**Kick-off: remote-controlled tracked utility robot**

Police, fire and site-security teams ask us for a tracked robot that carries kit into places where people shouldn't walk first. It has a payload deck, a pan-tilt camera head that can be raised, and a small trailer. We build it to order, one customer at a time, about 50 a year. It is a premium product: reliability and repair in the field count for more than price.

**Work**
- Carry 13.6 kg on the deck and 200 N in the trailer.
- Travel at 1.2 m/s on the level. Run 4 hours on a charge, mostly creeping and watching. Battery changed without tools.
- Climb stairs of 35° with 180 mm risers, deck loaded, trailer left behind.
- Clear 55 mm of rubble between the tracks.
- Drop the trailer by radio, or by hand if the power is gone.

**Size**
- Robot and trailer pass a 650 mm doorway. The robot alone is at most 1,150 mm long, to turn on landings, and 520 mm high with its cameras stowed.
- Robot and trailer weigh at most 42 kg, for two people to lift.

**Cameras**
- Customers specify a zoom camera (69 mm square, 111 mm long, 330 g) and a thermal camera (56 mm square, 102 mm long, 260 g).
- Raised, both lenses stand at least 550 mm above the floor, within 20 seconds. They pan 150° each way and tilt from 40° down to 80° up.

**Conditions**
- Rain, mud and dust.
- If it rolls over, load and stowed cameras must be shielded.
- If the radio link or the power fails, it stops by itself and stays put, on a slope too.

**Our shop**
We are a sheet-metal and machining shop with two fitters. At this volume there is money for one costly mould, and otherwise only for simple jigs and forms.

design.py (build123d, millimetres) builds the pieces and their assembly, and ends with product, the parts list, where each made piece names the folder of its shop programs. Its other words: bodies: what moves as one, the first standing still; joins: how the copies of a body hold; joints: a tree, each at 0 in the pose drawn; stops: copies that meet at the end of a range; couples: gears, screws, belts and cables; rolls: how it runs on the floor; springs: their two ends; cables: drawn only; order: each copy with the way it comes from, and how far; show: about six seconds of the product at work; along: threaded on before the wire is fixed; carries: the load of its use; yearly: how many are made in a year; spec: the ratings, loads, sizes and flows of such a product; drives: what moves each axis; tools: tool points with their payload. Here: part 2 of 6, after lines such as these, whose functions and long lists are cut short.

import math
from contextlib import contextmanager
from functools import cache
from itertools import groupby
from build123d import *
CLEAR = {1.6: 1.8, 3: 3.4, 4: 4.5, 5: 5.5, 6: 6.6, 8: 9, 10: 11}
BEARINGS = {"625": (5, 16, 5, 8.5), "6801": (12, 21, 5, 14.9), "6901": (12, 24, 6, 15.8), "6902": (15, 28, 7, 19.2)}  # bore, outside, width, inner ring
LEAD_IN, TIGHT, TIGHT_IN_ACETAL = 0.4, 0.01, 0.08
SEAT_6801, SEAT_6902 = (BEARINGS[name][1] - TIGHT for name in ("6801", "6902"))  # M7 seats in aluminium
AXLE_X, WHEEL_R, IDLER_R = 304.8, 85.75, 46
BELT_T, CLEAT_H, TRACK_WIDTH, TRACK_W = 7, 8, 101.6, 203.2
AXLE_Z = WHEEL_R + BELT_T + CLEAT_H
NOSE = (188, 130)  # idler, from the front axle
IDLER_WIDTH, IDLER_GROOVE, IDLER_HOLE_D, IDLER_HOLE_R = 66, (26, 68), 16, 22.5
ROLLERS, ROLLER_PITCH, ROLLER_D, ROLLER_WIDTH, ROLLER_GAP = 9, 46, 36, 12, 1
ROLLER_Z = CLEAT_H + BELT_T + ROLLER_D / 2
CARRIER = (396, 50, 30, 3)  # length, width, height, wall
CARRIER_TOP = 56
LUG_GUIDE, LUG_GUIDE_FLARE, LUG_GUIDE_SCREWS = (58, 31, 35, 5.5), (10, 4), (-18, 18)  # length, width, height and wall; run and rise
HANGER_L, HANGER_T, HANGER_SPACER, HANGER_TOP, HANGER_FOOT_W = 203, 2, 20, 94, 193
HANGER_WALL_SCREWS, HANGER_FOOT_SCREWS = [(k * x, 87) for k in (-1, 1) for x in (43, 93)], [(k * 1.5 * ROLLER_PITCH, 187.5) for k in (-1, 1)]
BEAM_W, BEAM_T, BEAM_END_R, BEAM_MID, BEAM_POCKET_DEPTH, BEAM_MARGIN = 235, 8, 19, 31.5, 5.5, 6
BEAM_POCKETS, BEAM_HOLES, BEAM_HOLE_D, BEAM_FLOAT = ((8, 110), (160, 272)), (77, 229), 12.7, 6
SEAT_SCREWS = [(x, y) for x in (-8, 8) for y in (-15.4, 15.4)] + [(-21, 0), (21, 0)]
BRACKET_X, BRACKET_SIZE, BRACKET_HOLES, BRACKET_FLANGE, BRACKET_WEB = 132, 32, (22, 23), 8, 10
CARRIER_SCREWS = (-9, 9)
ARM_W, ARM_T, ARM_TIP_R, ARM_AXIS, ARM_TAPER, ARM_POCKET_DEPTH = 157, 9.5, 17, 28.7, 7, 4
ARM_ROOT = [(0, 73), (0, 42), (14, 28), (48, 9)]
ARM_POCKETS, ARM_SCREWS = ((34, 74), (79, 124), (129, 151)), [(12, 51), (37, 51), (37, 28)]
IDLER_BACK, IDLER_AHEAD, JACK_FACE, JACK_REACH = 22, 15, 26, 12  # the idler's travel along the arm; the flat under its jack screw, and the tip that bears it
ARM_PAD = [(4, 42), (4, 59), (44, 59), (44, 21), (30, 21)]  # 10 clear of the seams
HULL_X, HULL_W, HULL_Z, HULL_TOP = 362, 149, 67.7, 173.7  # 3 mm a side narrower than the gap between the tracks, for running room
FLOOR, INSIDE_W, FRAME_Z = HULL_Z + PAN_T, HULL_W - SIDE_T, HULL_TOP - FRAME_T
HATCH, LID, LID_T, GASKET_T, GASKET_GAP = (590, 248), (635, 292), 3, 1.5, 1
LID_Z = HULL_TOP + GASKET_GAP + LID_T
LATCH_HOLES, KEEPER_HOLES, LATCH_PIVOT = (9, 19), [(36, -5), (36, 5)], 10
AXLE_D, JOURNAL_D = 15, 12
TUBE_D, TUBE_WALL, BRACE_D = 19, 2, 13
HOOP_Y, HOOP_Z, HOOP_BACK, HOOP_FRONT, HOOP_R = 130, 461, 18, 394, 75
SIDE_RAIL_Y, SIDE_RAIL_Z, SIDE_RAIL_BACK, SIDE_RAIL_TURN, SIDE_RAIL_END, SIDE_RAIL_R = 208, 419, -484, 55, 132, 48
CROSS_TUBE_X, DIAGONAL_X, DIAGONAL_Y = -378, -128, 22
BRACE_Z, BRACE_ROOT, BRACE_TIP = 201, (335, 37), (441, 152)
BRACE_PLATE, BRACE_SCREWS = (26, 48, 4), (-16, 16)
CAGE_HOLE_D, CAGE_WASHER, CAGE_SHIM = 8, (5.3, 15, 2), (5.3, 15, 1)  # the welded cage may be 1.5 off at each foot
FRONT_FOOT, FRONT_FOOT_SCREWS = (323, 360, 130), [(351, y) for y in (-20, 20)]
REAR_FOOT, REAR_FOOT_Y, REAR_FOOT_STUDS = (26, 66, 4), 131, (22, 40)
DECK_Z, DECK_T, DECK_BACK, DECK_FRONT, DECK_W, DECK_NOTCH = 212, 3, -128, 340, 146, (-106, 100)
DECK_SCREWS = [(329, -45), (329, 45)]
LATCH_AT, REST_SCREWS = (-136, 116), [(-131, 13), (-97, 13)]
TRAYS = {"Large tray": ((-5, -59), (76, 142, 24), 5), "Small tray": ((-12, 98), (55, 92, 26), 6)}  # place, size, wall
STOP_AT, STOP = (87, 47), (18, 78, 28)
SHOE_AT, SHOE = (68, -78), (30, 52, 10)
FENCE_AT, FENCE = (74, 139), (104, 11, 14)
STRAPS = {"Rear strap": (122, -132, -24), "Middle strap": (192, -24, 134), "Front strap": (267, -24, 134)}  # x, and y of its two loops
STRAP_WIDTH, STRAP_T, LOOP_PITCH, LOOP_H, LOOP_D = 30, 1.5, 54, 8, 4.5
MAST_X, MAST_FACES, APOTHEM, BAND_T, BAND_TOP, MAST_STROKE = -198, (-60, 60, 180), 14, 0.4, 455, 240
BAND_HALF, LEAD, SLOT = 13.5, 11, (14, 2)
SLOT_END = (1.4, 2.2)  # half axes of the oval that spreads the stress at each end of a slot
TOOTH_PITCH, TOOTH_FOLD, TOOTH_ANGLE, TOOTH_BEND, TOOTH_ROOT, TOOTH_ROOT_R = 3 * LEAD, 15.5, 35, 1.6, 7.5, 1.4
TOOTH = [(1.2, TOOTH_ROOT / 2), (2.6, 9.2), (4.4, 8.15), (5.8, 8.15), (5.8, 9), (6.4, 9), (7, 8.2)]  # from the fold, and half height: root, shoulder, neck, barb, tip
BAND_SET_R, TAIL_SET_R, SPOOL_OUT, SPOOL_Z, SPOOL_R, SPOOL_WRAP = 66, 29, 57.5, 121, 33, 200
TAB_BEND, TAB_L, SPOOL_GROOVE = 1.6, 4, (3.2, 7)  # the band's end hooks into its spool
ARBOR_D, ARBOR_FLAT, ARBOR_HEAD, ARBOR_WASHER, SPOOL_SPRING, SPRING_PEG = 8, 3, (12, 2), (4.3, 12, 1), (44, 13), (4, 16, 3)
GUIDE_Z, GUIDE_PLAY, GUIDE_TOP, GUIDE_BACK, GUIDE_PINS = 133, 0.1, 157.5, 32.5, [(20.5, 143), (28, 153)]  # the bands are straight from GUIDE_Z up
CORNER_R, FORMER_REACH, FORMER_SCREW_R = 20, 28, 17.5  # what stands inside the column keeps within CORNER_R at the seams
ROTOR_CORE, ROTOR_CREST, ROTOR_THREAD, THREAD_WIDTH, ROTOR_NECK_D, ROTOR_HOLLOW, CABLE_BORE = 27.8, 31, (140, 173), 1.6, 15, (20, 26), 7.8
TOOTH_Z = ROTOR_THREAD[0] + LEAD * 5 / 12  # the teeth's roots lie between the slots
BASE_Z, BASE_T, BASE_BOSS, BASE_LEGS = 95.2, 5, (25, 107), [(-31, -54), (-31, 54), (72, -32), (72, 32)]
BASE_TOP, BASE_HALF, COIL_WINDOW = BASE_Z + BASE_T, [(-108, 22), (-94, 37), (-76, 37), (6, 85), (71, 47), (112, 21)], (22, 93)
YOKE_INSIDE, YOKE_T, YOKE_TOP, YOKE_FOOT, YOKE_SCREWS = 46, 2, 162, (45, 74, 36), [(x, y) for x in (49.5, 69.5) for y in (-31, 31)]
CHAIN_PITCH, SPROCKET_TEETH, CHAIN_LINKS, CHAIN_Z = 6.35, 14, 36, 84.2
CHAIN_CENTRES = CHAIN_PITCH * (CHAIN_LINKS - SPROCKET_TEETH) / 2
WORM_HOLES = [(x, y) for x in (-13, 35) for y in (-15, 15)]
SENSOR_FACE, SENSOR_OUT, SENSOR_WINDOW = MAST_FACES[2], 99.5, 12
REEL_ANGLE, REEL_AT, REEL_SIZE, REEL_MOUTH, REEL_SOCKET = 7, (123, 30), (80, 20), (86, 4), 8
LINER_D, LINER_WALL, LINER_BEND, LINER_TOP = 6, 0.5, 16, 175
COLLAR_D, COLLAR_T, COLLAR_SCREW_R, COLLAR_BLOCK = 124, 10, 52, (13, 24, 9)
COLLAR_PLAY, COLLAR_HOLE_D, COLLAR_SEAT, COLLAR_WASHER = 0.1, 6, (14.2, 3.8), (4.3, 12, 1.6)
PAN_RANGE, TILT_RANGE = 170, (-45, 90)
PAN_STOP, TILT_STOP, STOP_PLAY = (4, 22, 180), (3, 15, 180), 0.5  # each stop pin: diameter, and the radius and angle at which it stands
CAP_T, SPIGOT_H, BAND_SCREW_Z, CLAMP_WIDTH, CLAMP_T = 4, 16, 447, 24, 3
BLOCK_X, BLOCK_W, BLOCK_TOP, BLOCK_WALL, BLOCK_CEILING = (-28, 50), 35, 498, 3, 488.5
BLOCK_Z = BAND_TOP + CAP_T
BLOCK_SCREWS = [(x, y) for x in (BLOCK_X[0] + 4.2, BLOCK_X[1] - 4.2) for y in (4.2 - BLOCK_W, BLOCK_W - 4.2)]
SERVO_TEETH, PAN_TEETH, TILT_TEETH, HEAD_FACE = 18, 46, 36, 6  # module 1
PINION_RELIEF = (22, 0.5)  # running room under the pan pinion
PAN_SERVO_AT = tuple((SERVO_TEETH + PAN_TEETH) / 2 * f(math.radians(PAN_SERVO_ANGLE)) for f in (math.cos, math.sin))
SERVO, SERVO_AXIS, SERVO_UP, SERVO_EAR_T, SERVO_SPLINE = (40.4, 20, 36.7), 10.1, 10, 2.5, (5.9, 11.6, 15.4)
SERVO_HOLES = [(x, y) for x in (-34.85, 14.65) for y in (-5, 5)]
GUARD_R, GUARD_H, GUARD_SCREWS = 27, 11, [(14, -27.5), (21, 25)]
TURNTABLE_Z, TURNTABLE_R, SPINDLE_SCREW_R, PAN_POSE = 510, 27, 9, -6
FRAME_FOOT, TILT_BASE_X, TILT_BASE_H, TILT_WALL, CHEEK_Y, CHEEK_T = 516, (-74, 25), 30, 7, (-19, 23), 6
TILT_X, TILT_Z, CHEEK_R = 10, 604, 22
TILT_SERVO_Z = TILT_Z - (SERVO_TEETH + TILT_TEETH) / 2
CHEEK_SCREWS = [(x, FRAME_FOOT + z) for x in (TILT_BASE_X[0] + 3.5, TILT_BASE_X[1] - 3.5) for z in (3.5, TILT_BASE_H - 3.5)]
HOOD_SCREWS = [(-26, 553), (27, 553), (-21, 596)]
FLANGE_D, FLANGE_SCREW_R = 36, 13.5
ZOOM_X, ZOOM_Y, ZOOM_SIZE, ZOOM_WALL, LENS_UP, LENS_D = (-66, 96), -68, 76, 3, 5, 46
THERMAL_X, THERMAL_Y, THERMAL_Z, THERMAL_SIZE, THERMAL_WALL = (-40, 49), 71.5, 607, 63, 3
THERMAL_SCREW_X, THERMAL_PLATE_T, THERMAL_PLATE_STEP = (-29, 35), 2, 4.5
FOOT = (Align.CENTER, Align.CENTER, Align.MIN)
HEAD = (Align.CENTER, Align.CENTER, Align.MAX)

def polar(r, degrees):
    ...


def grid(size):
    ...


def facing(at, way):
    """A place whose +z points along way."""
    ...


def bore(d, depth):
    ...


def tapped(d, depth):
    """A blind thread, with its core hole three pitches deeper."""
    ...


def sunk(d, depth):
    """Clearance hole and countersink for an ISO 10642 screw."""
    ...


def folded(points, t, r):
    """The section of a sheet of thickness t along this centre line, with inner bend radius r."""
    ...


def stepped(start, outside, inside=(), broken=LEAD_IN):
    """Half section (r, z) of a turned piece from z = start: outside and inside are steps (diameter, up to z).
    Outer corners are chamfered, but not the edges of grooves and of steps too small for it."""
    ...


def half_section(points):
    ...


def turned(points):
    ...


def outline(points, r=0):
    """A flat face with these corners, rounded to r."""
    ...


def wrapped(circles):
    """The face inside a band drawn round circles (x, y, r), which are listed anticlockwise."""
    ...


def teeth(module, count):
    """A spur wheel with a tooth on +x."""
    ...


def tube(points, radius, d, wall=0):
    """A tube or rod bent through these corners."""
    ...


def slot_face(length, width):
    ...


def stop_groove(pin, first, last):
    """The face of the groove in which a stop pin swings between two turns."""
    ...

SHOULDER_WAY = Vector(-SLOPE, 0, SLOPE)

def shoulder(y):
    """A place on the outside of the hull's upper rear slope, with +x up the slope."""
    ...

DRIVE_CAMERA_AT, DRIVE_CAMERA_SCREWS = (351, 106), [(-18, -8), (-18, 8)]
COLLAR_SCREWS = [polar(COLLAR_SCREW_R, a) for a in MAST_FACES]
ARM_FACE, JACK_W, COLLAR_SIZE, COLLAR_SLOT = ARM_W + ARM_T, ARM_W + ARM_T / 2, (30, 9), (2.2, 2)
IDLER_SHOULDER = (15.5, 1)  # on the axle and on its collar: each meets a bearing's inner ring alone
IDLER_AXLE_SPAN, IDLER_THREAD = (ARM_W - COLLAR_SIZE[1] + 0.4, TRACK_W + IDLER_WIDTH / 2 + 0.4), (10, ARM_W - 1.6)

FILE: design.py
IDLER_AXLE_SECTION = stepped(IDLER_AXLE_SPAN[0], [IDLER_THREAD, (7.8, ARM_W + 1), (JOURNAL_D - 0.1, ARM_FACE), (COLLAR_SIZE[0], TRACK_W - IDLER_WIDTH / 2 - IDLER_SHOULDER[1]),
                                                  (IDLER_SHOULDER[0], TRACK_W - IDLER_WIDTH / 2), (JOURNAL_D, IDLER_AXLE_SPAN[1])])


@cache
def make_idler_axle():
    """The jack screw runs through its spigot: it draws the track tight, and takes a blow on the nose."""
    with BuildPart() as shaft:
        revolve(half_section(IDLER_AXLE_SECTION), Axis.Z)
        with Locations((0, 0, IDLER_AXLE_SPAN[1])):
            tapped(6, 16)
        with Locations(facing((JOURNAL_D / 2, 0, JACK_W), (1, 0, 0))):
            bore(5, JOURNAL_D)
    return shaft.part


COLLAR_FLOOR = 3
IDLER_COLLAR_SECTION = stepped(0, [IDLER_SHOULDER, COLLAR_SIZE], [(CLEAR[6], COLLAR_FLOOR), (11, COLLAR_SIZE[1])])
IDLER_NUT_SECTION = stepped(0, [COLLAR_SIZE], [(IDLER_THREAD[0], COLLAR_SIZE[1])])


def slotted(section):
    with BuildPart() as collar:
        revolve(half_section(section), Axis.Z)
        with Locations((0, 0, COLLAR_SIZE[1])):
            Box(COLLAR_SIZE[0], *COLLAR_SLOT, align=HEAD, mode=Mode.SUBTRACT)
    return collar.part


@cache
def make_idler_collar():
    return slotted(IDLER_COLLAR_SECTION)


@cache
def make_idler_nut():
    return slotted(IDLER_NUT_SECTION)


ROLLER_SEAT = ROLLER_WIDTH - 2 - BEARINGS["625"][2]
ROLLER_SECTION = stepped(0, [(ROLLER_D, ROLLER_WIDTH)], [(12, ROLLER_SEAT), (BEARINGS["625"][1] - TIGHT_IN_ACETAL, ROLLER_WIDTH)], 0.8)
ROLLER_XS = [ROLLER_PITCH * (k - (ROLLERS - 1) / 2) for k in range(ROLLERS)]


@cache
def make_roller():
    """Should its fit slacken, its shoulder stays caught between the bearing and the carrier."""
    return turned(ROLLER_SECTION)


LUG_GUIDE_XS = [k * (CARRIER[0] - LUG_GUIDE[0]) / 2 for k in (-1, 1)]
LUG_GUIDE_SPOTS = [(x + k, 0) for x in LUG_GUIDE_XS for k in LUG_GUIDE_SCREWS]
HANGER_SPOTS = [(x, w - TRACK_W) for x, w in HANGER_FOOT_SCREWS]


@cache
def make_roller_carrier():
    """A channel, open downward, with its back on z = 0 and +y outward."""
    length, width, height, wall = CARRIER
    with BuildPart() as carrier:
        Box(length, width, height, align=HEAD)
        with Locations((0, 0, -wall)):
            Box(length, width - 2 * wall, height, align=HEAD, mode=Mode.SUBTRACT)
        with Locations(*[facing((x, s * width / 2, ROLLER_Z - CARRIER_TOP), (0, s, 0)) for x in ROLLER_XS for s in (-1, 1)]):
            bore(CLEAR[5], wall)
        with Locations(*[(k * BRACKET_X, y) for k in (-1, 1) for y in CARRIER_SCREWS]):
            bore(CLEAR[5], wall)
        with Locations(*LUG_GUIDE_SPOTS, *HANGER_SPOTS):
            bore(CLEAR[4], wall)
    return carrier.part


@cache
def make_lug_guide():
    """One stands in each end of the carrier. The track's lugs run between its legs with 1 of play a side, where the wheels' pockets catch 7."""
    (length, width, height, wall), (run, rise) = LUG_GUIDE, LUG_GUIDE_FLARE
    end, side = length / 2, width / 2 - wall
    edge = [(-end, side + rise), (run - end, side), (end - run, side), (end, side + rise)]
    with BuildPart() as guide:
        Box(length, width, height, align=HEAD)
        with BuildSketch(Plane.XY.offset(-height)):
            Polygon(*[(x, -y) for x, y in edge], *edge[::-1], align=None)
        extrude(amount=height - wall, mode=Mode.SUBTRACT)
        with Locations(*[(x, 0) for x in LUG_GUIDE_SCREWS]):
            bore(CLEAR[4], wall)
    return guide.part


HANGER_W = HULL_W + HANGER_SPACER
HANGER_LINE = [(HANGER_W + HANGER_T / 2, HANGER_TOP), (HANGER_W + HANGER_T / 2, CARRIER_TOP + HANGER_T / 2), (HANGER_FOOT_W, CARRIER_TOP + HANGER_T / 2)]


@cache
def make_carrier_hanger():
    """An angle that ties the middle of the roller carrier to the hull. Drawn on the left side."""
    with BuildPart() as hanger:
        extrude(Plane.YZ * folded(HANGER_LINE, HANGER_T, HANGER_T), amount=HANGER_L / 2, both=True)
        with Locations(*[facing((x, HANGER_W, z), (0, -1, 0)) for x, z in HANGER_WALL_SCREWS], *[Pos(x, w, CARRIER_TOP + HANGER_T) for x, w in HANGER_FOOT_SCREWS]):
            bore(CLEAR[5], HANGER_T)
    return hanger.part


@cache
def make_cross_bracket():
    """Carries the side beam and the roller carrier. z runs outward, y up from the axles' height."""
    half, drop = BRACKET_SIZE / 2, CARRIER_TOP - AXLE_Z
    with BuildPart() as bracket:
        with BuildSketch(Plane.ZY) as web:
            Polygon((HULL_W, half), (HULL_W, -half), (TRACK_W - 16, -half), (TRACK_W - 16, drop), (TRACK_W + 16, drop), (TRACK_W + 16, -half), (BEAM_W, -half), (BEAM_W, half), align=None)
            fillet([v for v in web.vertices() if abs(v.Y + half) < 0.1 and HULL_W + 1 < v.X < BEAM_W - 1], 6.5)
        extrude(amount=BRACKET_WEB / 2, both=True)
        for w in (HULL_W, BEAM_W - BRACKET_FLANGE):
            with Locations((0, 0, w)):
                Box(BRACKET_SIZE, BRACKET_SIZE, BRACKET_FLANGE, align=FOOT)
            with Locations(*[(x, y, w + BRACKET_FLANGE) for x, y in grid(BRACKET_HOLES)]):
                bore(5, BRACKET_FLANGE)
        with Locations(*[facing((0, drop, TRACK_W + k), (0, -1, 0)) for k in CARRIER_SCREWS]):
            tapped(5, 11)
    return bracket.part


def beam_half_height(x):
    return BEAM_MID + (BEAM_END_R - BEAM_MID) * abs(x) / AXLE_X


@cache
def make_side_beam():
    """Outer face on z = 0. The rear bearing floats in an elongated seat."""
    seat, width = BEARINGS["6901"][1:3]
    with BuildPart() as beam:
        with BuildSketch():
            add(wrapped([(AXLE_X, 0, BEAM_END_R), (0, BEAM_MID - 20, 20), (-AXLE_X - 7, 0, BEAM_END_R), (0, 20 - BEAM_MID, 20)]))
        extrude(amount=-BEAM_T)
        with BuildSketch():
            for way in (-1, 1):
                for a, b in BEAM_POCKETS:
                    add(outline([(way * x, k * (beam_half_height(x) - BEAM_MARGIN)) for x, k in ((a, -1), (b, -1), (b, 1), (a, 1))], 5.5))
        extrude(amount=-BEAM_POCKET_DEPTH, mode=Mode.SUBTRACT)
        for d, depth in ((seat, width), (seat - 3, BEAM_T)):
            with Locations((AXLE_X, 0)):
                bore(d - TIGHT * (d == seat), depth)
            with BuildSketch():
                with Locations((-AXLE_X, 0)):
                    SlotCenterToCenter(BEAM_FLOAT, d + 0.04)
            extrude(amount=-depth, mode=Mode.SUBTRACT)
        for d, spots in ((BEAM_HOLE_D, [(k * x, 0) for k in (-1, 1) for x in BEAM_HOLES]), (3, [(x - AXLE_X, y) for x, y in SEAT_SCREWS]),
                         (CLEAR[5], [(k * BRACKET_X + x, y) for k in (-1, 1) for x, y in grid(BRACKET_HOLES)])):
            with Locations(*spots):
                bore(d, BEAM_T)
    return beam.part


SEAT_PLATE_T = 1.5


@cache
def make_seat_plate():
    with BuildPart() as plate:
        with BuildSketch():
            SlotCenterToCenter(13, 2 * BEAM_END_R)
            SlotCenterToCenter(BEAM_FLOAT, 20, mode=Mode.SUBTRACT)
            with Locations(*SEAT_SCREWS):
                Circle(CLEAR[3] / 2, mode=Mode.SUBTRACT)
        extrude(amount=SEAT_PLATE_T)
    return plate.part


@cache
def make_right_nose_arm():
    """Outer face on z = 0, origin on the front axle. The slot at its tip tensions the track."""
    along = Pos(*NOSE) * Rot(0, 0, 180 + ARM_AXIS)
    edge = lambda d: ARM_TIP_R + d * math.tan(math.radians(ARM_TAPER))
    tip = (along * Pos(-JACK_REACH, 0)).position
    with BuildPart() as arm:
        with BuildSketch():
            add(wrapped([(tip.X, tip.Y, edge(-JACK_REACH)), *[(x + 5, y + k, 5) for (x, y), k in zip(ARM_ROOT, (-3.5, 2, 2, 7))]]))
        extrude(amount=-ARM_T)
        with BuildSketch():
            for a, b in ARM_POCKETS:
                for k in (-1, 1):
                    add(along * outline([(a, 2 * k), (b, 2 * k), (b, k * (edge(b) - 4)), (a, k * (edge(a) - 4))], 5.5))
        extrude(amount=-ARM_POCKET_DEPTH, mode=Mode.SUBTRACT)
        extrude(along * Pos((IDLER_BACK - IDLER_AHEAD) / 2, 0) * slot_face(JOURNAL_D + IDLER_BACK + IDLER_AHEAD, JOURNAL_D), amount=-ARM_T, mode=Mode.SUBTRACT)
        with Locations(along * facing((-JACK_FACE, 0, -ARM_T / 2), (-1, 0, 0))):
            Box(2 * ARM_TIP_R, 2 * ARM_TIP_R, ARM_TIP_R, align=FOOT, mode=Mode.SUBTRACT)
            bore(CLEAR[5], JACK_FACE - IDLER_AHEAD)
        for d, spots in ((6, ARM_SCREWS), (5, [(BRACE_TIP[0] - AXLE_X, BRACE_Z + k - AXLE_Z) for k in BRACE_SCREWS])):
            with Locations(*spots):
                bore(d, ARM_T)
    return arm.part


@cache
def make_left_nose_arm():
    with BuildPart() as arm:
        add(mirror(make_right_nose_arm(), Plane.XZ, mode=Mode.PRIVATE))
    return arm.part


@cache
def make_arm_pad():
    with BuildPart() as pad:
        with BuildSketch():
            add(outline(ARM_PAD, 4))
            with Locations(*ARM_SCREWS):
                Circle(CLEAR[6] / 2, mode=Mode.SUBTRACT)
        extrude(amount=ARM_W - HULL_W)
    return pad.part


# ======== Cage: 6061 tube, notched and welded. Each notch is (a point on the other tube's axis, that axis, the drill).

NOTCH_D, NOTCH_SHORT = TUBE_D + 0.1, 3
BRACE_WAY = (Vector(BRACE_TIP) - Vector(BRACE_ROOT)).normalized()
LEG_X = BRACE_ROOT[0] + (HOOP_Y - BRACE_ROOT[1]) * BRACE_WAY.X / BRACE_WAY.Y


def short_of(end, toward):
    return Vector(end) + (Vector(toward) - Vector(end)).normalized() * NOTCH_SHORT


def notched(points, radius, notches):
    with BuildPart() as piece:
        add(tube(points, radius, TUBE_D, TUBE_WALL))
        for at, way, d in notches:
            with Locations(facing(at, way)):
                Cylinder(d / 2, 60, mode=Mode.SUBTRACT)
    return piece.part


def hoop():
    half = lambda s: [short_of((LEG_X, s * HOOP_Y, BRACE_Z), (HOOP_FRONT, s * HOOP_Y, HOOP_Z)), (HOOP_FRONT, s * HOOP_Y, HOOP_Z), (HOOP_BACK, s * HOOP_Y, HOOP_Z)]
    return half(-1) + half(1)[::-1], HOOP_R, [((LEG_X, s * HOOP_Y, BRACE_Z), (BRACE_WAY.X, s * BRACE_WAY.Y, 0), BRACE_D + 0.1) for s in (-1, 1)]


def side_rail(s):
    foot = shoulder(s * REAR_FOOT_Y).position + SHOULDER_WAY * REAR_FOOT[2]
    turn, end = (SIDE_RAIL_TURN, s * SIDE_RAIL_Y, SIDE_RAIL_Z), (SIDE_RAIL_END, s * HOOP_Y, HOOP_Z)
    return [foot, foot + SHOULDER_WAY * 42, (SIDE_RAIL_BACK, s * SIDE_RAIL_Y, SIDE_RAIL_Z), turn, short_of(end, turn)], SIDE_RAIL_R, [(end, (1, 0, 0), NOTCH_D)]


def strut(a, a_way, b, b_way):
    """A straight tube along z, and its place between two others."""
    a, b = Vector(a), Vector(b)
    place, length = Plane(a, z_dir=b - a), (b - a).length
    local = lambda way: place.to_local_coords(a + Vector(way))
    return ([(0, 0, NOTCH_SHORT), (0, 0, length - NOTCH_SHORT)], 0, [((0, 0, 0), local(a_way), NOTCH_D), ((0, 0, length), local(b_way), NOTCH_D)]), place.location


def cross_tube():
    return strut((CROSS_TUBE_X, -SIDE_RAIL_Y, SIDE_RAIL_Z), (1, 0, 0), (CROSS_TUBE_X, SIDE_RAIL_Y, SIDE_RAIL_Z), (1, 0, 0))


def diagonal(s):
    return strut((DIAGONAL_X, s * SIDE_RAIL_Y, SIDE_RAIL_Z), (1, 0, 0), (HOOP_BACK, s * DIAGONAL_Y, HOOP_Z), (0, 1, 0))


@cache
def make_cage_hoop():
    return notched(*hoop())


@cache
def make_right_cage_rail():
    return notched(*side_rail(-1))


@cache
def make_left_cage_rail():
    return notched(*side_rail(1))


@cache
def make_cage_cross_tube():
    return notched(*cross_tube()[0])


@cache
def make_right_cage_diagonal():
    return notched(*diagonal(-1)[0])


@cache
def make_left_cage_diagonal():
    return notched(*diagonal(1)[0])


BRACE_L, BRACE_ANGLE = math.dist(BRACE_ROOT, BRACE_TIP), math.degrees(math.atan2(BRACE_WAY.Y, BRACE_WAY.X))


@cache
def make_cage_brace():
    with BuildPart() as brace:
        with BuildSketch(Plane.YZ.offset(-20)):
            Circle(BRACE_D / 2)
            Circle(BRACE_D / 2 - 2, mode=Mode.SUBTRACT)
        extrude(amount=BRACE_L + 40)
        split(bisect_by=Plane((0, 0, 0), z_dir=polar(1, -BRACE_ANGLE)))
        split(bisect_by=Plane((BRACE_L, 0, 0), z_dir=polar(1, 270 - BRACE_ANGLE)))
    return brace.part


def cage_plate(size, middle, holes):
    with BuildPart() as plate:
        with BuildSketch():
            with Locations(middle):
                RectangleRounded(*size[:2], 3)
            with Locations(*holes):
                Circle(CAGE_HOLE_D / 2, mode=Mode.SUBTRACT)
        extrude(amount=size[2])
    return plate.part


@cache
def make_brace_plate():
    return cage_plate(BRACE_PLATE, (0, 0), [(0, k) for k in BRACE_SCREWS])


@cache
def make_rear_cage_foot():
    return cage_plate(REAR_FOOT, (0, REAR_FOOT[1] / 2 - 15), [(0, k) for k in REAR_FOOT_STUDS])


FRONT_FOOT_T = 5


@cache
def make_front_cage_foot():
    """The braces meet its upright, and the deck's front edge is screwed on top."""
    back, toe, width = FRONT_FOOT
    top = DECK_Z - DECK_T
    with BuildPart() as foot:
        with BuildSketch(Plane.XZ):
            Polygon((back, HULL_TOP), (toe, HULL_TOP), (toe, HULL_TOP + FRONT_FOOT_T), (BRACE_ROOT[0], HULL_TOP + FRONT_FOOT_T), (BRACE_ROOT[0], top), (back, top), align=None)
        extrude(amount=width / 2, both=True)
        with Locations(*[(x, y, HULL_TOP + FRONT_FOOT_T) for x, y in FRONT_FOOT_SCREWS]):
            bore(CAGE_HOLE_D, FRONT_FOOT_T)
        with Locations(*[(x, y, top) for x, y in DECK_SCREWS]):
            tapped(4, 9)
    return foot.part


# ======== Payload deck and its fittings

def tray_screws(name):
    return [(0, k * (TRAYS[name][1][1] / 2 - 22)) for k in (-1, 1)]


BLOCK_SCREW_SPOTS = {"stop": [(0, -25), (0, 25)], "shoe": [(0, -14), (0, 12)], "fence": [(-36, 0), (36, 0)]}
DECK_FITTING_SCREWS = ([(at[0] + x, at[1] + y) for key, at in (("stop", STOP_AT), ("fence", FENCE_AT)) for x, y in BLOCK_SCREW_SPOTS[key]])
TRAY_SCREW_SPOTS = [(TRAYS[n][0][0] + x, TRAYS[n][0][1] + y) for n in TRAYS for x, y in tray_screws(n)] + [(SHOE_AT[0] + x, SHOE_AT[1] + y) for x, y in BLOCK_SCREW_SPOTS["shoe"]]
LOOP_SPOTS = [(x, y) for x, *ys in STRAPS.values() for y in ys]
DECK_NUTS = TRAY_SCREW_SPOTS + [(x + k * LOOP_PITCH / 2, y) for x, y in LOOP_SPOTS for k in (-1, 1)]
TRAY_FLOOR, INSERT_D = 3.5, 5


@cache
def make_deck():
    half = [(DECK_BACK, DECK_NOTCH[1]), DECK_NOTCH, (DECK_NOTCH[0], DECK_W), (DECK_FRONT, DECK_W)]
    with BuildPart() as deck:
        with BuildSketch():
            add(outline([(x, -y) for x, y in half] + half[::-1], 4))
        extrude(amount=-DECK_T)
        for d, spots in ((CLEAR[4], DECK_SCREWS + DECK_FITTING_SCREWS + DECK_NUTS), (3, [(LATCH_AT[0] + x, s * LATCH_AT[1] + y) for x, y in KEEPER_HOLES for s in (-1, 1)])):
            with Locations(*spots):
                bore(d, DECK_T)
    return deck.part


def deck_rest(s):
    """Stands on the lid under a rear corner of the deck, and carries its latch."""
    step = DECK_NOTCH[0] - 0.5
    with BuildPart() as rest:
        with Locations((LATCH_AT[0] - 6, -s * 4, LID_Z)):
            Box(52, 30, DECK_Z - DECK_T - LID_Z, align=(Align.MIN, Align.CENTER, Align.MIN))
        with Locations((LATCH_AT[0] - 6, 0, LID_Z)):
            Box(step - LATCH_AT[0] + 6, 22, DECK_Z - LID_Z, align=(Align.MIN, Align.CENTER, Align.MIN))
        with Locations(*[(LATCH_AT[0] + k, 0, DECK_Z) for k in LATCH_HOLES]):
            tapped(3, 8)
        with Locations(*[(LATCH_AT[0] + x, y, DECK_Z - DECK_T) for x, y in KEEPER_HOLES]):  # room for the catch plate's screws
            bore(4.5, 3)
        with Locations(*[facing((x, -s * y, LID_Z), (0, 0, -1)) for x, y in REST_SCREWS]):
            tapped(4, 11)
    return rest.part


@cache
def make_right_deck_rest():
    return deck_rest(-1)


@cache
def make_left_deck_rest():
    return deck_rest(1)


KEEPER_WIRE_Z = 12
TRAY_TERMINALS = {"Large tray": [((k * 38, y), (k, 0, 0)) for y in (-61, 57) for k in (-1, 1)], "Small tray": [((-3, k * 46), (0, k, 0)) for k in (-1, 1)]}


def tray(name):
    _, (length, width, height), wall = TRAYS[name]
    with BuildPart() as box:
        with BuildSketch():
            RectangleRounded(length, width, 5)
        extrude(amount=height)
        with BuildSketch(Plane.XY.offset(TRAY_FLOOR)):
            RectangleRounded(length - 2 * wall, width - 2 * wall, 4.5)
        extrude(amount=height, mode=Mode.SUBTRACT)
        with Locations(*[(x, y, TRAY_FLOOR) for x, y in tray_screws(name)]):
            sunk(4, TRAY_FLOOR)
        with Locations(*[facing((*at, KEEPER_WIRE_Z), way) for at, way in TRAY_TERMINALS[name]]):
            bore(INSERT_D, wall + 1)
    return box.part


@cache
def make_large_tray():
    return tray("Large tray")


@cache
def make_small_tray():
    return tray("Small tray")


@cache
def make_deck_stop():
    with BuildPart() as stop:
        Box(*STOP, align=FOOT)
        with Locations(*[facing((x, y, 0), (0, 0, -1)) for x, y in BLOCK_SCREW_SPOTS["stop"]]):
            tapped(4, 11)
    return stop.part


@cache
def make_deck_shoe():
    with BuildPart() as shoe:
        Box(*SHOE, align=FOOT)
        with BuildSketch(Plane.XY.offset(TRAY_FLOOR)):
            with Locations((-4, 0)):
                RectangleRounded(SHOE[0], SHOE[1] - 8, 3.5)
        extrude(amount=SHOE[2], mode=Mode.SUBTRACT)
        with Locations(*[(x, y, TRAY_FLOOR) for x, y in BLOCK_SCREW_SPOTS["shoe"]]):
            sunk(4, TRAY_FLOOR)
    return shoe.part


@cache
def make_deck_fence():
    with BuildPart() as fence:
        Box(*FENCE, align=FOOT)
        fillet(fence.edges().filter_by(Axis.Y).group_by(Axis.Z)[-1], 5)
        with Locations(*[facing((x, y, 0), (0, 0, -1)) for x, y in BLOCK_SCREW_SPOTS["fence"]]):
            tapped(4, 10.2)
    return fence.part


GUARD_T, DRIVE_CAMERA_Z = 2, 46
DRIVE_GUARD_LINE = [(-25, GUARD_T / 2), (-8, GUARD_T / 2), (-8, 66), (13, 66)]
GUARD_BACK = Pos(DRIVE_GUARD_LINE[1][0] - GUARD_T / 2, 0, DRIVE_CAMERA_Z)
CAMERA_BACK_SCREWS = [facing((0, y, 8), (-1, 0, 0)) for y in (-6, 6)]


@cache
def make_drive_camera_guard():
    with BuildPart() as guard:
        extrude(Plane.XZ * folded(DRIVE_GUARD_LINE, GUARD_T, GUARD_T), amount=15, both=True)
        with Locations(*[(x, y, GUARD_T) for x, y in DRIVE_CAMERA_SCREWS]):
            bore(CLEAR[4], GUARD_T)
        with Locations(*[GUARD_BACK * at for at in CAMERA_BACK_SCREWS]):
            bore(CLEAR[3], GUARD_T)
    return guard.part


# ======== Ribbon mast. Its pieces are drawn about the mast's axis, at their heights above the floor.

HELIX_ANGLE = math.degrees(math.atan(LEAD / (math.tau * APOTHEM)))
COIL_R = SPOOL_R + BAND_T / 2
BAND_DROP = Vector(SPOOL_OUT - APOTHEM - BAND_T - SPOOL_R, GUIDE_Z - SPOOL_Z)  # from the guide to the spool
BAND_SLOPE = math.degrees(math.atan2(BAND_DROP.X, BAND_DROP.Y))
BAND_LANDS = Pos(SPOOL_OUT, 0, SPOOL_Z) * Rot(0, -BAND_SLOPE, 0) * Pos(-SPOOL_R, 0, 0)  # where a band runs onto its spool
FOLD_BACK = (TOOTH_BEND + BAND_T / 2) * math.tan(math.radians(TOOTH_ANGLE / 2))
FOLD_START = TOOTH_FOLD - FOLD_BACK


def tooth_spots(k):
    """(edge, height) of the teeth of band k. Its +1 edge meets the -1 edge of the next band, whose teeth lie half a pitch higher."""
    firsts = {1: TOOTH_Z + LEAD * k / 3, -1: TOOTH_Z + LEAD * ((k - 1) % 3) / 3 + TOOTH_PITCH / 2}
    return [(edge, z) for edge, first in firsts.items() for n in range(10) if (z := first + n * TOOTH_PITCH) < BAND_TOP - 10]

def band_web(k):
    """The flat of band k between its folds, seen from outside: across, and height. Its slots follow the rotor's single-start thread."""
    with BuildSketch() as slot:
        Rectangle(SLOT[0] - 2 * SLOT_END[0], SLOT[1])
        with GridLocations(SLOT[0] - 2 * SLOT_END[0], 0, 2, 1):
            Ellipse(*SLOT_END)
    with BuildSketch() as web:
        with Locations((0, GUIDE_Z)):
            Rectangle(2 * BAND_HALF, BAND_TOP - GUIDE_Z, align=(Align.CENTER, Align.MIN))
        with Locations(*[(edge * BAND_HALF, z) for edge, z in tooth_spots(k)]):
            Rectangle(2 * (FOLD_START - BAND_HALF), TOOTH_ROOT)
        fillet([v for v in web.vertices() if abs(v.X) < BAND_HALF + 0.1 and GUIDE_Z + 1 < v.Y < BAND_TOP - 1], TOOTH_ROOT_R)
        with Locations(*[(0, z) for n in range(30) if (z := ROTOR_THREAD[0] + LEAD * (n + k / 3)) < BAND_SCREW_Z - 10]):
            add(slot.sketch, rotation=HELIX_ANGLE, mode=Mode.SUBTRACT)
        with Locations((0, BAND_SCREW_Z)):
            Circle(CLEAR[3] / 2, mode=Mode.SUBTRACT)
    return web.sketch


def tooth_face():
    """The flat of a tooth beyond its fold."""
    half = [(FOLD_BACK, TOOTH_ROOT / 2), *TOOTH]
    with BuildSketch() as face:
        Polygon(*[(out, -h) for out, h in half], *half[::-1], align=None)
        fillet(face.vertices().group_by(Axis.X)[1], TOOTH_ROOT_R / 2)
    return face.sketch


@cache
def band_tooth():
    middle = APOTHEM + BAND_T / 2
    with BuildPart() as tooth:
        with BuildSketch():
            with BuildLine():
                JernArc((middle, FOLD_START), (0, 1), TOOTH_BEND + BAND_T / 2, TOOTH_ANGLE)
            trace(line_width=BAND_T)
        extrude(amount=TOOTH_ROOT / 2, both=True)
        extrude(Plane((middle, TOOTH_FOLD, 0), x_dir=polar(1, 90 + TOOTH_ANGLE), z_dir=polar(1, TOOTH_ANGLE)) * tooth_face(), amount=BAND_T / 2, both=True)
    return tooth.part


def band(k):
    """At full height. Its plain tail runs past the guide and round the spool, and ends in a tab"""
    with BuildPart() as strip:
        extrude(Plane.YZ.offset(APOTHEM) * band_web(k), amount=BAND_T)
        add([Pos(0, 0, z) * Rot(90 - 90 * edge, 0, 0) * band_tooth() for edge, z in tooth_spots(k)])
        with BuildSketch(Plane.XZ):
            with BuildLine():
                bend = JernArc((APOTHEM + BAND_T / 2, GUIDE_Z), (0, -1), COIL_R, BAND_SLOPE)
                drop = PolarLine(bend @ 1, BAND_DROP.length, direction=bend % 1)
                coil = JernArc(drop @ 1, drop % 1, COIL_R, SPOOL_WRAP)
                hook = JernArc(coil @ 1, coil % 1, TAB_BEND + BAND_T / 2, 90)
                PolarLine(hook @ 1, TAB_L, direction=hook % 1)
            trace(line_width=BAND_T)
        extrude(amount=BAND_HALF, both=True)
        if MAST_FACES[k] == SENSOR_FACE:  # for the sensor
            with Locations(facing((SPOOL_OUT + SPOOL_R, 0, SPOOL_Z), (1, 0, 0))):
                Cylinder(SENSOR_WINDOW / 2, 6, mode=Mode.SUBTRACT)
    return strip.part


@cache
def make_mast_band_a():
    return band(0)


@cache
def make_mast_band_b():
    return band(1)


@cache
def make_mast_band_c():
    return band(2)


ROTOR_FOOT = CHAIN_Z + 2
ROTOR_STEPS = [(JOURNAL_D, BASE_BOSS[1]), (ROTOR_NECK_D, ROTOR_THREAD[0])]
ROTOR_SECTION = stepped(ROTOR_FOOT, [*ROTOR_STEPS, (ROTOR_CREST, ROTOR_THREAD[1])], [(CABLE_BORE, ROTOR_THREAD[1] - ROTOR_HOLLOW[1]), (ROTOR_HOLLOW[0], ROTOR_THREAD[1])], 0)


@cache
def make_mast_rotor():
    """Its greased square thread runs in the slots of the three bands. The cable's liner stands in its bore."""
    with BuildPart() as turn:
        with BuildSketch(Plane.XZ):
            with Locations((ROTOR_CORE / 2 + 2, LEAD / 2)):
                Rectangle(4, LEAD - THREAD_WIDTH)
        sweep(path=Edge.make_helix(LEAD, LEAD, ROTOR_CORE / 2 + 2, center=(0, 0, LEAD / 2)), is_frenet=True)
    with BuildPart() as rotor:
        with Locations((0, 0, ROTOR_THREAD[0])):
            Cylinder(ROTOR_CREST / 2, ROTOR_THREAD[1] - ROTOR_THREAD[0], rotation=(0, 0, 50), align=FOOT)
        for k in range(-2, 3):
            add(Pos(0, 0, ROTOR_THREAD[0] + k * LEAD) * turn.part, mode=Mode.SUBTRACT)
        revolve(half_section(stepped(ROTOR_FOOT, [*ROTOR_STEPS, (ROTOR_CORE + 0.02, ROTOR_THREAD[1])], broken=0)), Axis.Z)
        Hole(CABLE_BORE / 2, 200)
        with Locations((0, 0, ROTOR_THREAD[1])):
            bore(*ROTOR_HOLLOW)
    return rotor.part


def flatted(d):
    """The section of the spool's arbor, with its flat on +x; larger than it, for a hole."""
    with BuildSketch() as section:
        Circle(d / 2)
        with Locations((ARBOR_FLAT + (d - ARBOR_D) / 2, 0)):
            Rectangle(d, d, align=(Align.MIN, Align.CENTER), mode=Mode.SUBTRACT)
    return section.sketch


SPOOL_END, SPOOL_HALF, YOKE_OUTSIDE = YOKE_INSIDE / 2 - 0.2, BAND_HALF - 0.2, YOKE_INSIDE + 2 * YOKE_T
SPRING_SEAT = SPOOL_HALF - SPOOL_SPRING[1]
SPOOL_SECTION = stepped(-SPOOL_END, [(ARBOR_D + 6, -SPOOL_HALF), (2 * SPOOL_R, SPOOL_HALF)], [(ARBOR_D + 0.2, SPRING_SEAT), (SPOOL_SPRING[0] + 0.2, SPOOL_HALF)])
ARBOR_END = YOKE_OUTSIDE / 2 + 0.2
ARBOR_SECTION = stepped(-YOKE_OUTSIDE / 2 - ARBOR_HEAD[1], [(ARBOR_HEAD[0], -YOKE_OUTSIDE / 2), (ARBOR_D, ARBOR_END)], broken=0.3)
SPOOL_TURN = 180 + BAND_SLOPE + SPOOL_WRAP


@cache
def make_band_spool():
    """Its spring lies in the pocket, and drives it by a peg."""
    with BuildPart() as spool:
        revolve(half_section(SPOOL_SECTION), Axis.Z)
        with Locations((SPOOL_R - SPOOL_GROOVE[1], 0)):
            Box(SPOOL_R, SPOOL_GROOVE[0], YOKE_INSIDE, align=(Align.MIN, Align.MIN, Align.CENTER), mode=Mode.SUBTRACT)
        with Locations((-SPRING_PEG[1], 0, SPRING_SEAT)):
            bore(SPRING_PEG[0] + 0.2, SPOOL_HALF + SPRING_SEAT)
    return spool.part


@cache
def make_spool_arbor():
    """Its flat holds the spring's hub, and is held by the yoke."""
    with BuildPart() as arbor:
        revolve(half_section(ARBOR_SECTION), Axis.Z)
        with Locations((ARBOR_FLAT, 0, SPRING_SEAT)):
            Box(ARBOR_D, ARBOR_D, YOKE_OUTSIDE, align=(Align.MIN, Align.CENTER, Align.MIN), mode=Mode.SUBTRACT)
        with Locations((0, 0, ARBOR_END)):
            tapped(4, 8)
    return arbor.part


GUIDE_OUT = APOTHEM + BAND_T + SPOOL_R  # the middle of the arc on which a band leaves the column


@cache
def make_band_guide():
    """Bears on the outside of its band, between the teeth, and bends it into the column. Drawn in x and z of the mast."""
    face, relief, toe = APOTHEM + BAND_T + GUIDE_PLAY, ROTOR_CREST / 2 + 1, GUIDE_Z - SPOOL_R * math.sin(math.radians(BAND_SLOPE))
    with BuildPart() as guide:
        with BuildSketch() as profile:
            with Locations((GUIDE_OUT, GUIDE_Z)):
                Circle(SPOOL_R - GUIDE_PLAY)
            Polygon((0, toe), (GUIDE_BACK, toe), (GUIDE_BACK, GUIDE_Z), (0, GUIDE_Z), align=None, mode=Mode.INTERSECT)
            Polygon((face, GUIDE_Z), (GUIDE_BACK, GUIDE_Z), (GUIDE_BACK, GUIDE_TOP), (relief + 6, GUIDE_TOP), (relief, GUIDE_TOP - 10), (relief, ROTOR_THREAD[0]),
                    (face, ROTOR_THREAD[0] - 2), align=None)
            fillet(profile.vertices().sort_by_distance((relief, ROTOR_THREAD[0]))[0], 5.2)
            with Locations((SPOOL_OUT, SPOOL_Z)):
                Circle(SPOOL_R + 2 * BAND_T + 1, mode=Mode.SUBTRACT)
            with Locations(*GUIDE_PINS):
                Circle((4 - TIGHT_IN_ACETAL) / 2, mode=Mode.SUBTRACT)
        extrude(amount=BAND_HALF - 0.5, both=True)
    return guide.part


def core(apothem):
    """The face inside the three bands, clear of their seams."""
    half = (CORNER_R - apothem / 2) / math.cos(math.radians(30))
    return outline([p for a in MAST_FACES for p in about_mast(a, [(apothem, -half), (apothem, half)])])


FORMER_SCREWS = [polar(FORMER_SCREW_R, a) for a in MAST_FACES]


@cache
def make_band_former():
    """Bears on the inside of the three bands. With the guides it keeps them all on the same arc, so their teeth meet in step."""
    arc, coil = SPOOL_R + BAND_T + GUIDE_PLAY, SPOOL_R + 3 * BAND_T + GUIDE_PLAY
    path = Plane.XZ * wrapped([(GUIDE_OUT, ROTOR_THREAD[1], arc), (GUIDE_OUT, GUIDE_Z, arc), (SPOOL_OUT, SPOOL_Z, coil)])
    with BuildPart() as former:
        extrude(Pos(0, 0, BASE_TOP) * core(FORMER_REACH), amount=ROTOR_THREAD[0] - 0.5 - BASE_TOP)
        for a in MAST_FACES:
            extrude(Rot(0, 0, a) * path, amount=CORNER_R, both=True, mode=Mode.SUBTRACT)
        with Locations(facing((0, 0, BASE_TOP), (0, 0, -1))):
            bore(BASE_BOSS[0] + 0.05, BASE_BOSS[1] + 0.5 - BASE_TOP)
            bore(ROTOR_NECK_D + 2, ROTOR_THREAD[0] - BASE_TOP)
        with Locations(*[facing((x, y, BASE_TOP), (0, 0, -1)) for x, y in FORMER_SCREWS]):
            tapped(3, 8)
    return former.part


YOKE_LEG = (YOKE_INSIDE + YOKE_T) / 2
YOKE_HALF = [(YOKE_FOOT[2], BASE_TOP + YOKE_T / 2), (YOKE_LEG, BASE_TOP + YOKE_T / 2), (YOKE_LEG, YOKE_TOP - YOKE_T / 2)]
YOKE_LINE = [(-y, z) for y, z in YOKE_HALF] + YOKE_HALF[::-1]


@cache
def make_spool_yoke():
    """A hat section that straddles the spool and the guide."""
    near, far, _ = YOKE_FOOT
    (pin, pin_z), brow, shin, eave = GUIDE_PINS[0], GUIDE_PINS[1][0] - 5, BASE_TOP + 5 * YOKE_T, YOKE_TOP - 3 * YOKE_T
    with BuildPart() as yoke:
        extrude(Plane.YZ * folded(YOKE_LINE, YOKE_T, YOKE_T), amount=far, dir=(1, 0, 0))
        with BuildSketch(Plane.XZ):
            Polygon((near, BASE_Z), (far, BASE_Z), (far, shin), (SPOOL_OUT + 7, SPOOL_Z + 7), (near, eave - 6), (near, YOKE_TOP + 1), (brow, YOKE_TOP + 1), (brow, eave),
                    (pin - 4.5, pin_z + 2), (pin - 4.5, pin_z - 4), (near, SPOOL_Z), align=None)
        extrude(amount=40, both=True, mode=Mode.INTERSECT)
        with Locations(*[facing((x, 30, z), (0, 1, 0)) for x, z in GUIDE_PINS]):
            bore(3.98, 60)
        with Locations(facing((SPOOL_OUT, 30, SPOOL_Z), (0, 1, 0))):
            bore(ARBOR_D + 0.2, 30)
        extrude(Plane.XZ * Pos(SPOOL_OUT, SPOOL_Z) * flatted(ARBOR_D + 0.2), amount=30, mode=Mode.SUBTRACT)
        with Locations(*[(x, y, BASE_TOP + YOKE_T) for x, y in YOKE_SCREWS]):
            bore(CLEAR[4], YOKE_T)
    return yoke.part


def about_mast(angle, spots):
    return [(x * math.cos(math.radians(angle)) - y * math.sin(math.radians(angle)), x * math.sin(math.radians(angle)) + y * math.cos(math.radians(angle))) for x, y in spots]


SENSOR_SCREWS = [(SENSOR_OUT, -8), (SENSOR_OUT, 8)]


@cache
def make_mast_base():
    """The three coils dip into its windows."""
    boss_d, boss_z = BASE_BOSS
    with BuildPart() as base:
        with BuildSketch(Plane.XY.offset(BASE_Z)):
            add(outline([(x, -y) for x, y in BASE_HALF] + BASE_HALF[::-1], 7))
            with PolarLocations(sum(COIL_WINDOW) / 2, 3, MAST_FACES[0]):
                RectangleRounded(COIL_WINDOW[1] - COIL_WINDOW[0], YOKE_INSIDE, 4.2, mode=Mode.SUBTRACT)
        extrude(amount=BASE_T)
        with Locations((0, 0, BASE_Z)):
            Cylinder(boss_d / 2, boss_z - BASE_Z, align=FOOT)
        with Locations((0, 0, boss_z), facing((0, 0, BASE_Z), (0, 0, -1))):
            bore(SEAT_6801, 5)
            bore(18, boss_z - BASE_Z)
        for d, spots in ((14, [(CHAIN_CENTRES, 0)]), (CLEAR[4], BASE_LEGS + [(CHAIN_CENTRES + x, y) for x, y in WORM_HOLES]),
                         (4, [p for a in MAST_FACES for p in about_mast(a, YOKE_SCREWS)]), (3, about_mast(SENSOR_FACE, SENSOR_SCREWS)), (CLEAR[3], FORMER_SCREWS)):
            with Locations(*[(x, y, BASE_TOP) for x, y in spots]):
                bore(d, BASE_T)
    return base.part


LINER_LINE = [(REEL_MOUTH[0] + REEL_SOCKET, 0, REEL_MOUTH[1]), (0, 0, REEL_MOUTH[1]), (0, 0, LINER_TOP - FLOOR)]


@cache
def make_cable_liner():
    """Leads the head's cable from its reel up through the rotor, which turns round it without touching."""
    return tube(LINER_LINE, LINER_BEND, LINER_D, LINER_WALL)


def triangle(apothem):
    return [polar(2 * apothem, a + 60) for a in MAST_FACES]


@cache
def make_mast_collar():
    """Its three blocks guide the bands, and stop the head at the bottom. It finds its place on the column, and is then clamped."""
    face = APOTHEM + BAND_T + COLLAR_PLAY
    with BuildPart() as collar:
        Cylinder(COLLAR_D / 2, COLLAR_T, align=FOOT)
        chamfer(collar.edges().group_by(Axis.Z)[-1], 1)
        with Locations((0, 0, COLLAR_T)), PolarLocations(face + COLLAR_BLOCK[0] / 2, 3, MAST_FACES[0]):
            Box(*COLLAR_BLOCK, align=FOOT)
        with BuildSketch():
            add(outline(triangle(face), 3.5))
        extrude(amount=COLLAR_T, mode=Mode.SUBTRACT)
        with Locations(*[(x, y, COLLAR_T) for x, y in COLLAR_SCREWS]):
            bore(COLLAR_HOLE_D, COLLAR_T)
            bore(*COLLAR_SEAT)
    return collar.part


# ======== Pan-tilt head

BLOCK_MIDDLE, BLOCK_SIZE = (sum(BLOCK_X) / 2, 0), (BLOCK_X[1] - BLOCK_X[0], 2 * BLOCK_W)
VENT_AT = (36, -4)


@cache
def make_mast_cap():
    with BuildPart() as cap:
        with BuildSketch(Plane.XY.offset(BAND_TOP)):
            with Locations(BLOCK_MIDDLE):
                RectangleRounded(*BLOCK_SIZE, 1)
        extrude(amount=CAP_T)
        with BuildSketch(Plane.XY.offset(BAND_TOP)):  # the bands are screwed to this spigot
            add(core(APOTHEM))
        extrude(amount=-SPIGOT_H)
        for d, at in ((CABLE_BORE, (0, 0)), (8, VENT_AT)):
            with Locations((*at, BLOCK_Z)):
                bore(d, CAP_T + SPIGOT_H)
        with Locations(*[facing((*polar(APOTHEM, a), BAND_SCREW_Z), polar(1, a)) for a in MAST_FACES]):
            tapped(3, 7.5)
        with Locations(*[facing((x, y, BAND_TOP), (0, 0, -1)) for x, y in BLOCK_SCREWS]):
            sunk(3, CAP_T)
    return cap.part


CLAMP_FOOT = LID_Z + GASKET_GAP + COLLAR_T + COLLAR_BLOCK[2] + MAST_STROKE


@cache
def make_band_clamp():
    """Presses its band on the cap's spigot. With the mast down, its foot stands on a block of the collar. Its screw lies on the origin."""
    with BuildPart() as clamp:
        with BuildSketch():
            with Locations((0, CLAMP_FOOT - BAND_SCREW_Z)):
                RectangleRounded(CLAMP_WIDTH, BAND_TOP - CLAMP_FOOT, 1, align=(Align.CENTER, Align.MIN))
            Circle(CLEAR[3] / 2, mode=Mode.SUBTRACT)
        extrude(amount=CLAMP_T)
    return clamp.part


PAN_SERVO = Pos(*PAN_SERVO_AT, BLOCK_CEILING - SERVO_EAR_T) * Rot(0, 0, 90)
PAN_BEARING_Z = 482


@cache
def make_pan_block():
    with BuildPart() as block:
        with BuildSketch(Plane.XY.offset(BLOCK_Z)):
            with Locations(BLOCK_MIDDLE):
                RectangleRounded(*BLOCK_SIZE, 1)
        extrude(amount=BLOCK_TOP - BLOCK_Z)
        with BuildSketch(Plane.XY.offset(BLOCK_Z)) as room:
            with Locations(BLOCK_MIDDLE):
                Rectangle(BLOCK_SIZE[0] - 2 * BLOCK_WALL, BLOCK_SIZE[1] - 4)
            with Locations(*BLOCK_SCREWS):
                Circle(3.4, mode=Mode.SUBTRACT)
            fillet(room.vertices(), 4.2)
        extrude(amount=BLOCK_CEILING - BLOCK_Z, mode=Mode.SUBTRACT)
        with Locations((0, 0, PAN_BEARING_Z)):
            Cylinder(13.5, BLOCK_CEILING - PAN_BEARING_Z, align=FOOT)
        with Locations((0, 0, BLOCK_TOP), facing((0, 0, PAN_BEARING_Z), (0, 0, -1))):
            bore(SEAT_6801, 5)
            bore(18, BLOCK_TOP - PAN_BEARING_Z)
        with BuildSketch(Plane(PAN_SERVO)):
            with Locations((SERVO_AXIS - SERVO[0] / 2, 0)):
                RectangleRounded(SERVO[0] + 2, SERVO[1] + 2, 4.2)
        extrude(amount=SERVO_UP + 0.3, mode=Mode.SUBTRACT)
        with Locations((*PAN_SERVO_AT, BLOCK_TOP)):
            bore(15, 3)
            bore(*PINION_RELIEF)
        with Locations(*[PAN_SERVO * facing((x, y, SERVO_EAR_T), (0, 0, -1)) for x, y in SERVO_HOLES]):
            tapped(3, 6.5)
        with Locations(*[facing((x, y, BLOCK_Z), (0, 0, -1)) for x, y in BLOCK_SCREWS]):
            tapped(3, 7)
        with Locations(*[(x, y, BLOCK_TOP) for x, y in GUARD_SCREWS]):
            tapped(3, 6)
    return block.part


GUARD_LUG_T = 3


@cache
def make_pan_guard():
    with BuildPart() as guard:
        with BuildSketch() as body:
            Circle(GUARD_R)
            with Locations((PAN_SERVO_AT[0] - 3, PAN_SERVO_AT[1])):
                RectangleRounded(33, 27, 4)
            fillet([v for v in body.vertices() if abs(math.hypot(v.X, v.Y) - GUARD_R) < 0.01 and abs(v.Y) > 1], 3.2)
        extrude(amount=GUARD_H)
        with BuildSketch():
            for x, y in GUARD_SCREWS:
                add(wrapped([(x, y, 4), (x * 0.9, y * 0.6, 7)]))
        extrude(amount=GUARD_LUG_T)
        with BuildSketch():
            Circle(GUARD_R - 2)
            with Locations(PAN_SERVO_AT):
                Circle(11)
        extrude(amount=GUARD_H - 2.2, mode=Mode.SUBTRACT)
        Hole(12.5, GUARD_H)
        with Locations((*polar(*PAN_STOP[1:]), GUARD_H)):
            Cylinder(PAN_STOP[0] / 2, 3, align=FOOT)
        with Locations(*[(x, y, GUARD_LUG_T) for x, y in GUARD_SCREWS]):
            bore(CLEAR[3], GUARD_LUG_T)
    return guard.part


PAN_GEAR_Z, SPINDLE_TOP = BLOCK_TOP + 0.6, FRAME_FOOT + TILT_WALL - 0.5
SPINDLE_SCREWS = [polar(SPINDLE_SCREW_R, 120 * k) for k in range(3)]
SPINDLE_SECTION = stepped(PAN_BEARING_Z - 3, [(JOURNAL_D, PAN_BEARING_Z - 1.1), (11.5, PAN_BEARING_Z), (JOURNAL_D, BLOCK_TOP), (14.5, PAN_GEAR_Z), (PAN_TEETH + 2, PAN_GEAR_Z + HEAD_FACE),
                                              (24, TURNTABLE_Z), (10.95, SPINDLE_TOP)], [(CABLE_BORE, SPINDLE_TOP)], 0.3)


def toothed(section, count):
    """A turned blank with module 1 teeth cut in its largest diameter."""
    with BuildPart() as wheel:
        revolve(half_section(section), Axis.Z)
        extrude(Pos(0, 0, min(z for _, z in section) - 1) * teeth(1, count), amount=100, dir=(0, 0, 1), mode=Mode.INTERSECT)
    return wheel.part


@cache
def make_pan_spindle():
    with BuildPart() as spindle:
        add(toothed([(r + 0.01 * (r > PAN_TEETH / 2), z) for r, z in SPINDLE_SECTION], PAN_TEETH))
        with Locations(*[(x, y, TURNTABLE_Z) for x, y in SPINDLE_SCREWS]):
            tapped(3, 8)
    return spindle.part


LATTICE_Z, LATTICE_H = FRAME_FOOT + 15, 14


@cache
def make_tilt_base():
    """Turntable, floor and end walls of the lattice frame."""
    middle, length, width = (sum(TILT_BASE_X) / 2, sum(CHEEK_Y) / 2), TILT_BASE_X[1] - TILT_BASE_X[0], CHEEK_Y[1] - CHEEK_Y[0]
    with BuildPart() as base:
        with Locations((*middle, FRAME_FOOT)):
            Box(length, width, TILT_BASE_H, align=FOOT)
            with Locations((0, 0, TILT_WALL)):
                Box(length - 2 * TILT_WALL, width, TILT_BASE_H, align=FOOT, mode=Mode.SUBTRACT)
        with Locations((0, 0, TURNTABLE_Z)):
            Cylinder(TURNTABLE_R, FRAME_FOOT - TURNTABLE_Z, align=FOOT)
        extrude(Pos(0, 0, TURNTABLE_Z) * stop_groove(PAN_STOP, -PAN_RANGE, PAN_RANGE), amount=2.5, dir=(0, 0, 1), mode=Mode.SUBTRACT)
        with BuildSketch(Plane.YZ):
            with Locations(*[(middle[1] + k * 10, LATTICE_Z + 0.5) for k in (-1, 1)]):
                RectangleRounded(14, LATTICE_H - 1, 3.2)
        extrude(amount=length, both=True, mode=Mode.SUBTRACT)
        with Locations((0, 0, FRAME_FOOT + TILT_WALL)):
            bore(11, 20)
            with Locations(*SPINDLE_SCREWS):
                bore(CLEAR[3], 20)
        with Locations(*[facing((x, y, z), (0, y, 0)) for x, z in CHEEK_SCREWS for y in CHEEK_Y]):
            tapped(3, 7)
    return base.part


CHEEK_BACK, CHEEK_FRONT = TILT_X - 42, TILT_X + 30
HOOD_CORNERS = [(CHEEK_FRONT - 6, FRAME_FOOT + TILT_BASE_H + 12, 6), (CHEEK_FRONT - 6, TILT_SERVO_Z + 10, 6), (TILT_X, TILT_Z, CHEEK_R), (CHEEK_BACK + 8, TILT_SERVO_Z + 19, 8), (CHEEK_BACK + 4, FRAME_FOOT + TILT_BASE_H - 4, 4), (20, FRAME_FOOT + TILT_BASE_H - 4, 4)]
TILT_SERVO = Plane((TILT_X, CHEEK_Y[1] - 20, TILT_SERVO_Z), x_dir=(1, 0, 0), z_dir=(0, -1, 0)).location


def cheek(hood_screws):
    """Drawn in x and z of the head, from z = 0 to its thickness. Its 6801 bearing is pressed in from outside, up to a shoulder."""
    with BuildPart() as plate:
        with BuildSketch():
            add(wrapped(HOOD_CORNERS))
            with Locations((sum(TILT_BASE_X) / 2, FRAME_FOOT + TILT_BASE_H / 2)):
                RectangleRounded(TILT_BASE_X[1] - TILT_BASE_X[0], TILT_BASE_H, 1.5)
            with Locations(*[(sum(TILT_BASE_X) / 2 + 21.5 * (k - 1.5), LATTICE_Z) for k in range(4)]):
                RectangleRounded(17, LATTICE_H + 4, 3.2, mode=Mode.SUBTRACT)
        extrude(amount=CHEEK_T)
        with Locations((TILT_X, TILT_Z, CHEEK_T)):
            bore(SEAT_6801, BEARINGS["6801"][2])
            bore(18.5, CHEEK_T)
        with Locations(*[(x, z, CHEEK_T) for x, z in CHEEK_SCREWS + hood_screws]):
            bore(CLEAR[3], CHEEK_T)
    return plate.part


@cache
def make_right_tilt_cheek():
    """It comes off with the zoom camera, the shaft and the gear, so all its screws lie under the camera."""
    with BuildPart() as plate:
        add(cheek(HOOD_SCREWS[:2]))
        extrude(Pos(TILT_X, TILT_Z, CHEEK_T) * stop_groove(TILT_STOP, *TILT_RANGE), amount=3.5, dir=(0, 0, -1), mode=Mode.SUBTRACT)
    return plate.part


@cache
def make_left_tilt_cheek():
    with BuildPart() as plate:
        add(cheek(HOOD_SCREWS))
        with BuildSketch():  # the tilt servo's foot stands in this window
            with Locations((TILT_X + SERVO_AXIS - SERVO[0] / 2, TILT_SERVO_Z)):
                RectangleRounded(SERVO[0] + 1.6, SERVO[1] + 1.6, 3.2)
        extrude(amount=CHEEK_T, mode=Mode.SUBTRACT)
        with Locations(*[(TILT_X + x, TILT_SERVO_Z + y, CHEEK_T) for x, y in SERVO_HOLES]):
            bore(3, CHEEK_T)
        mirror(about=Plane.YZ, mode=Mode.REPLACE)
    return plate.part


@cache
def make_tilt_hood():
    """Closes the gears in between the cheeks. Drawn like them."""
    wall, width = 2, CHEEK_Y[1] - CHEEK_Y[0]
    with BuildPart() as hood:
        with BuildSketch():
            add(wrapped(HOOD_CORNERS))
            add(wrapped([(x, z, r - wall) for x, z, r in HOOD_CORNERS]), mode=Mode.SUBTRACT)
            for x, z in HOOD_SCREWS:
                with Locations((x, z)):
                    SlotCenterToCenter(14, 7)
            add(wrapped(HOOD_CORNERS), mode=Mode.INTERSECT)
            with Locations((0, FRAME_FOOT + TILT_BASE_H + 0.3)):
                Rectangle(200, 50, align=(Align.CENTER, Align.MAX), mode=Mode.SUBTRACT)
        extrude(amount=width)
        with Locations(*[(x, z, width) for x, z in HOOD_SCREWS]):
            bore(2.3, width)
    return hood.part


ZOOM_INNER = ZOOM_Y + ZOOM_SIZE / 2
THERMAL_INNER = THERMAL_Y - THERMAL_SIZE / 2 - THERMAL_PLATE_T
CHEEK_OUT = (CHEEK_Y[0] - CHEEK_T, CHEEK_Y[1] + CHEEK_T)
FLANGE_SCREWS = [polar(FLANGE_SCREW_R, 90 + 120 * k) for k in range(3)]
TILT_GEAR_Y, FLANGE_T = -15, 4
SET_SCREW_Y = (TILT_GEAR_Y + HEAD_FACE + 4, CHEEK_OUT[1] + 3.3)
TILT_SHAFT_SECTION = stepped(ZOOM_INNER, [(FLANGE_D, ZOOM_INNER + FLANGE_T), (14.5, CHEEK_OUT[0]), (JOURNAL_D - 0.02, THERMAL_INNER - 0.5)])  # it slides into its bearings
THERMAL_HUB_SECTION = stepped(CHEEK_OUT[1], [(14.5, CHEEK_OUT[1] + 0.6), (18, THERMAL_INNER - FLANGE_T), (FLANGE_D, THERMAL_INNER)], [(JOURNAL_D + 0.03, THERMAL_INNER)], 0.3)
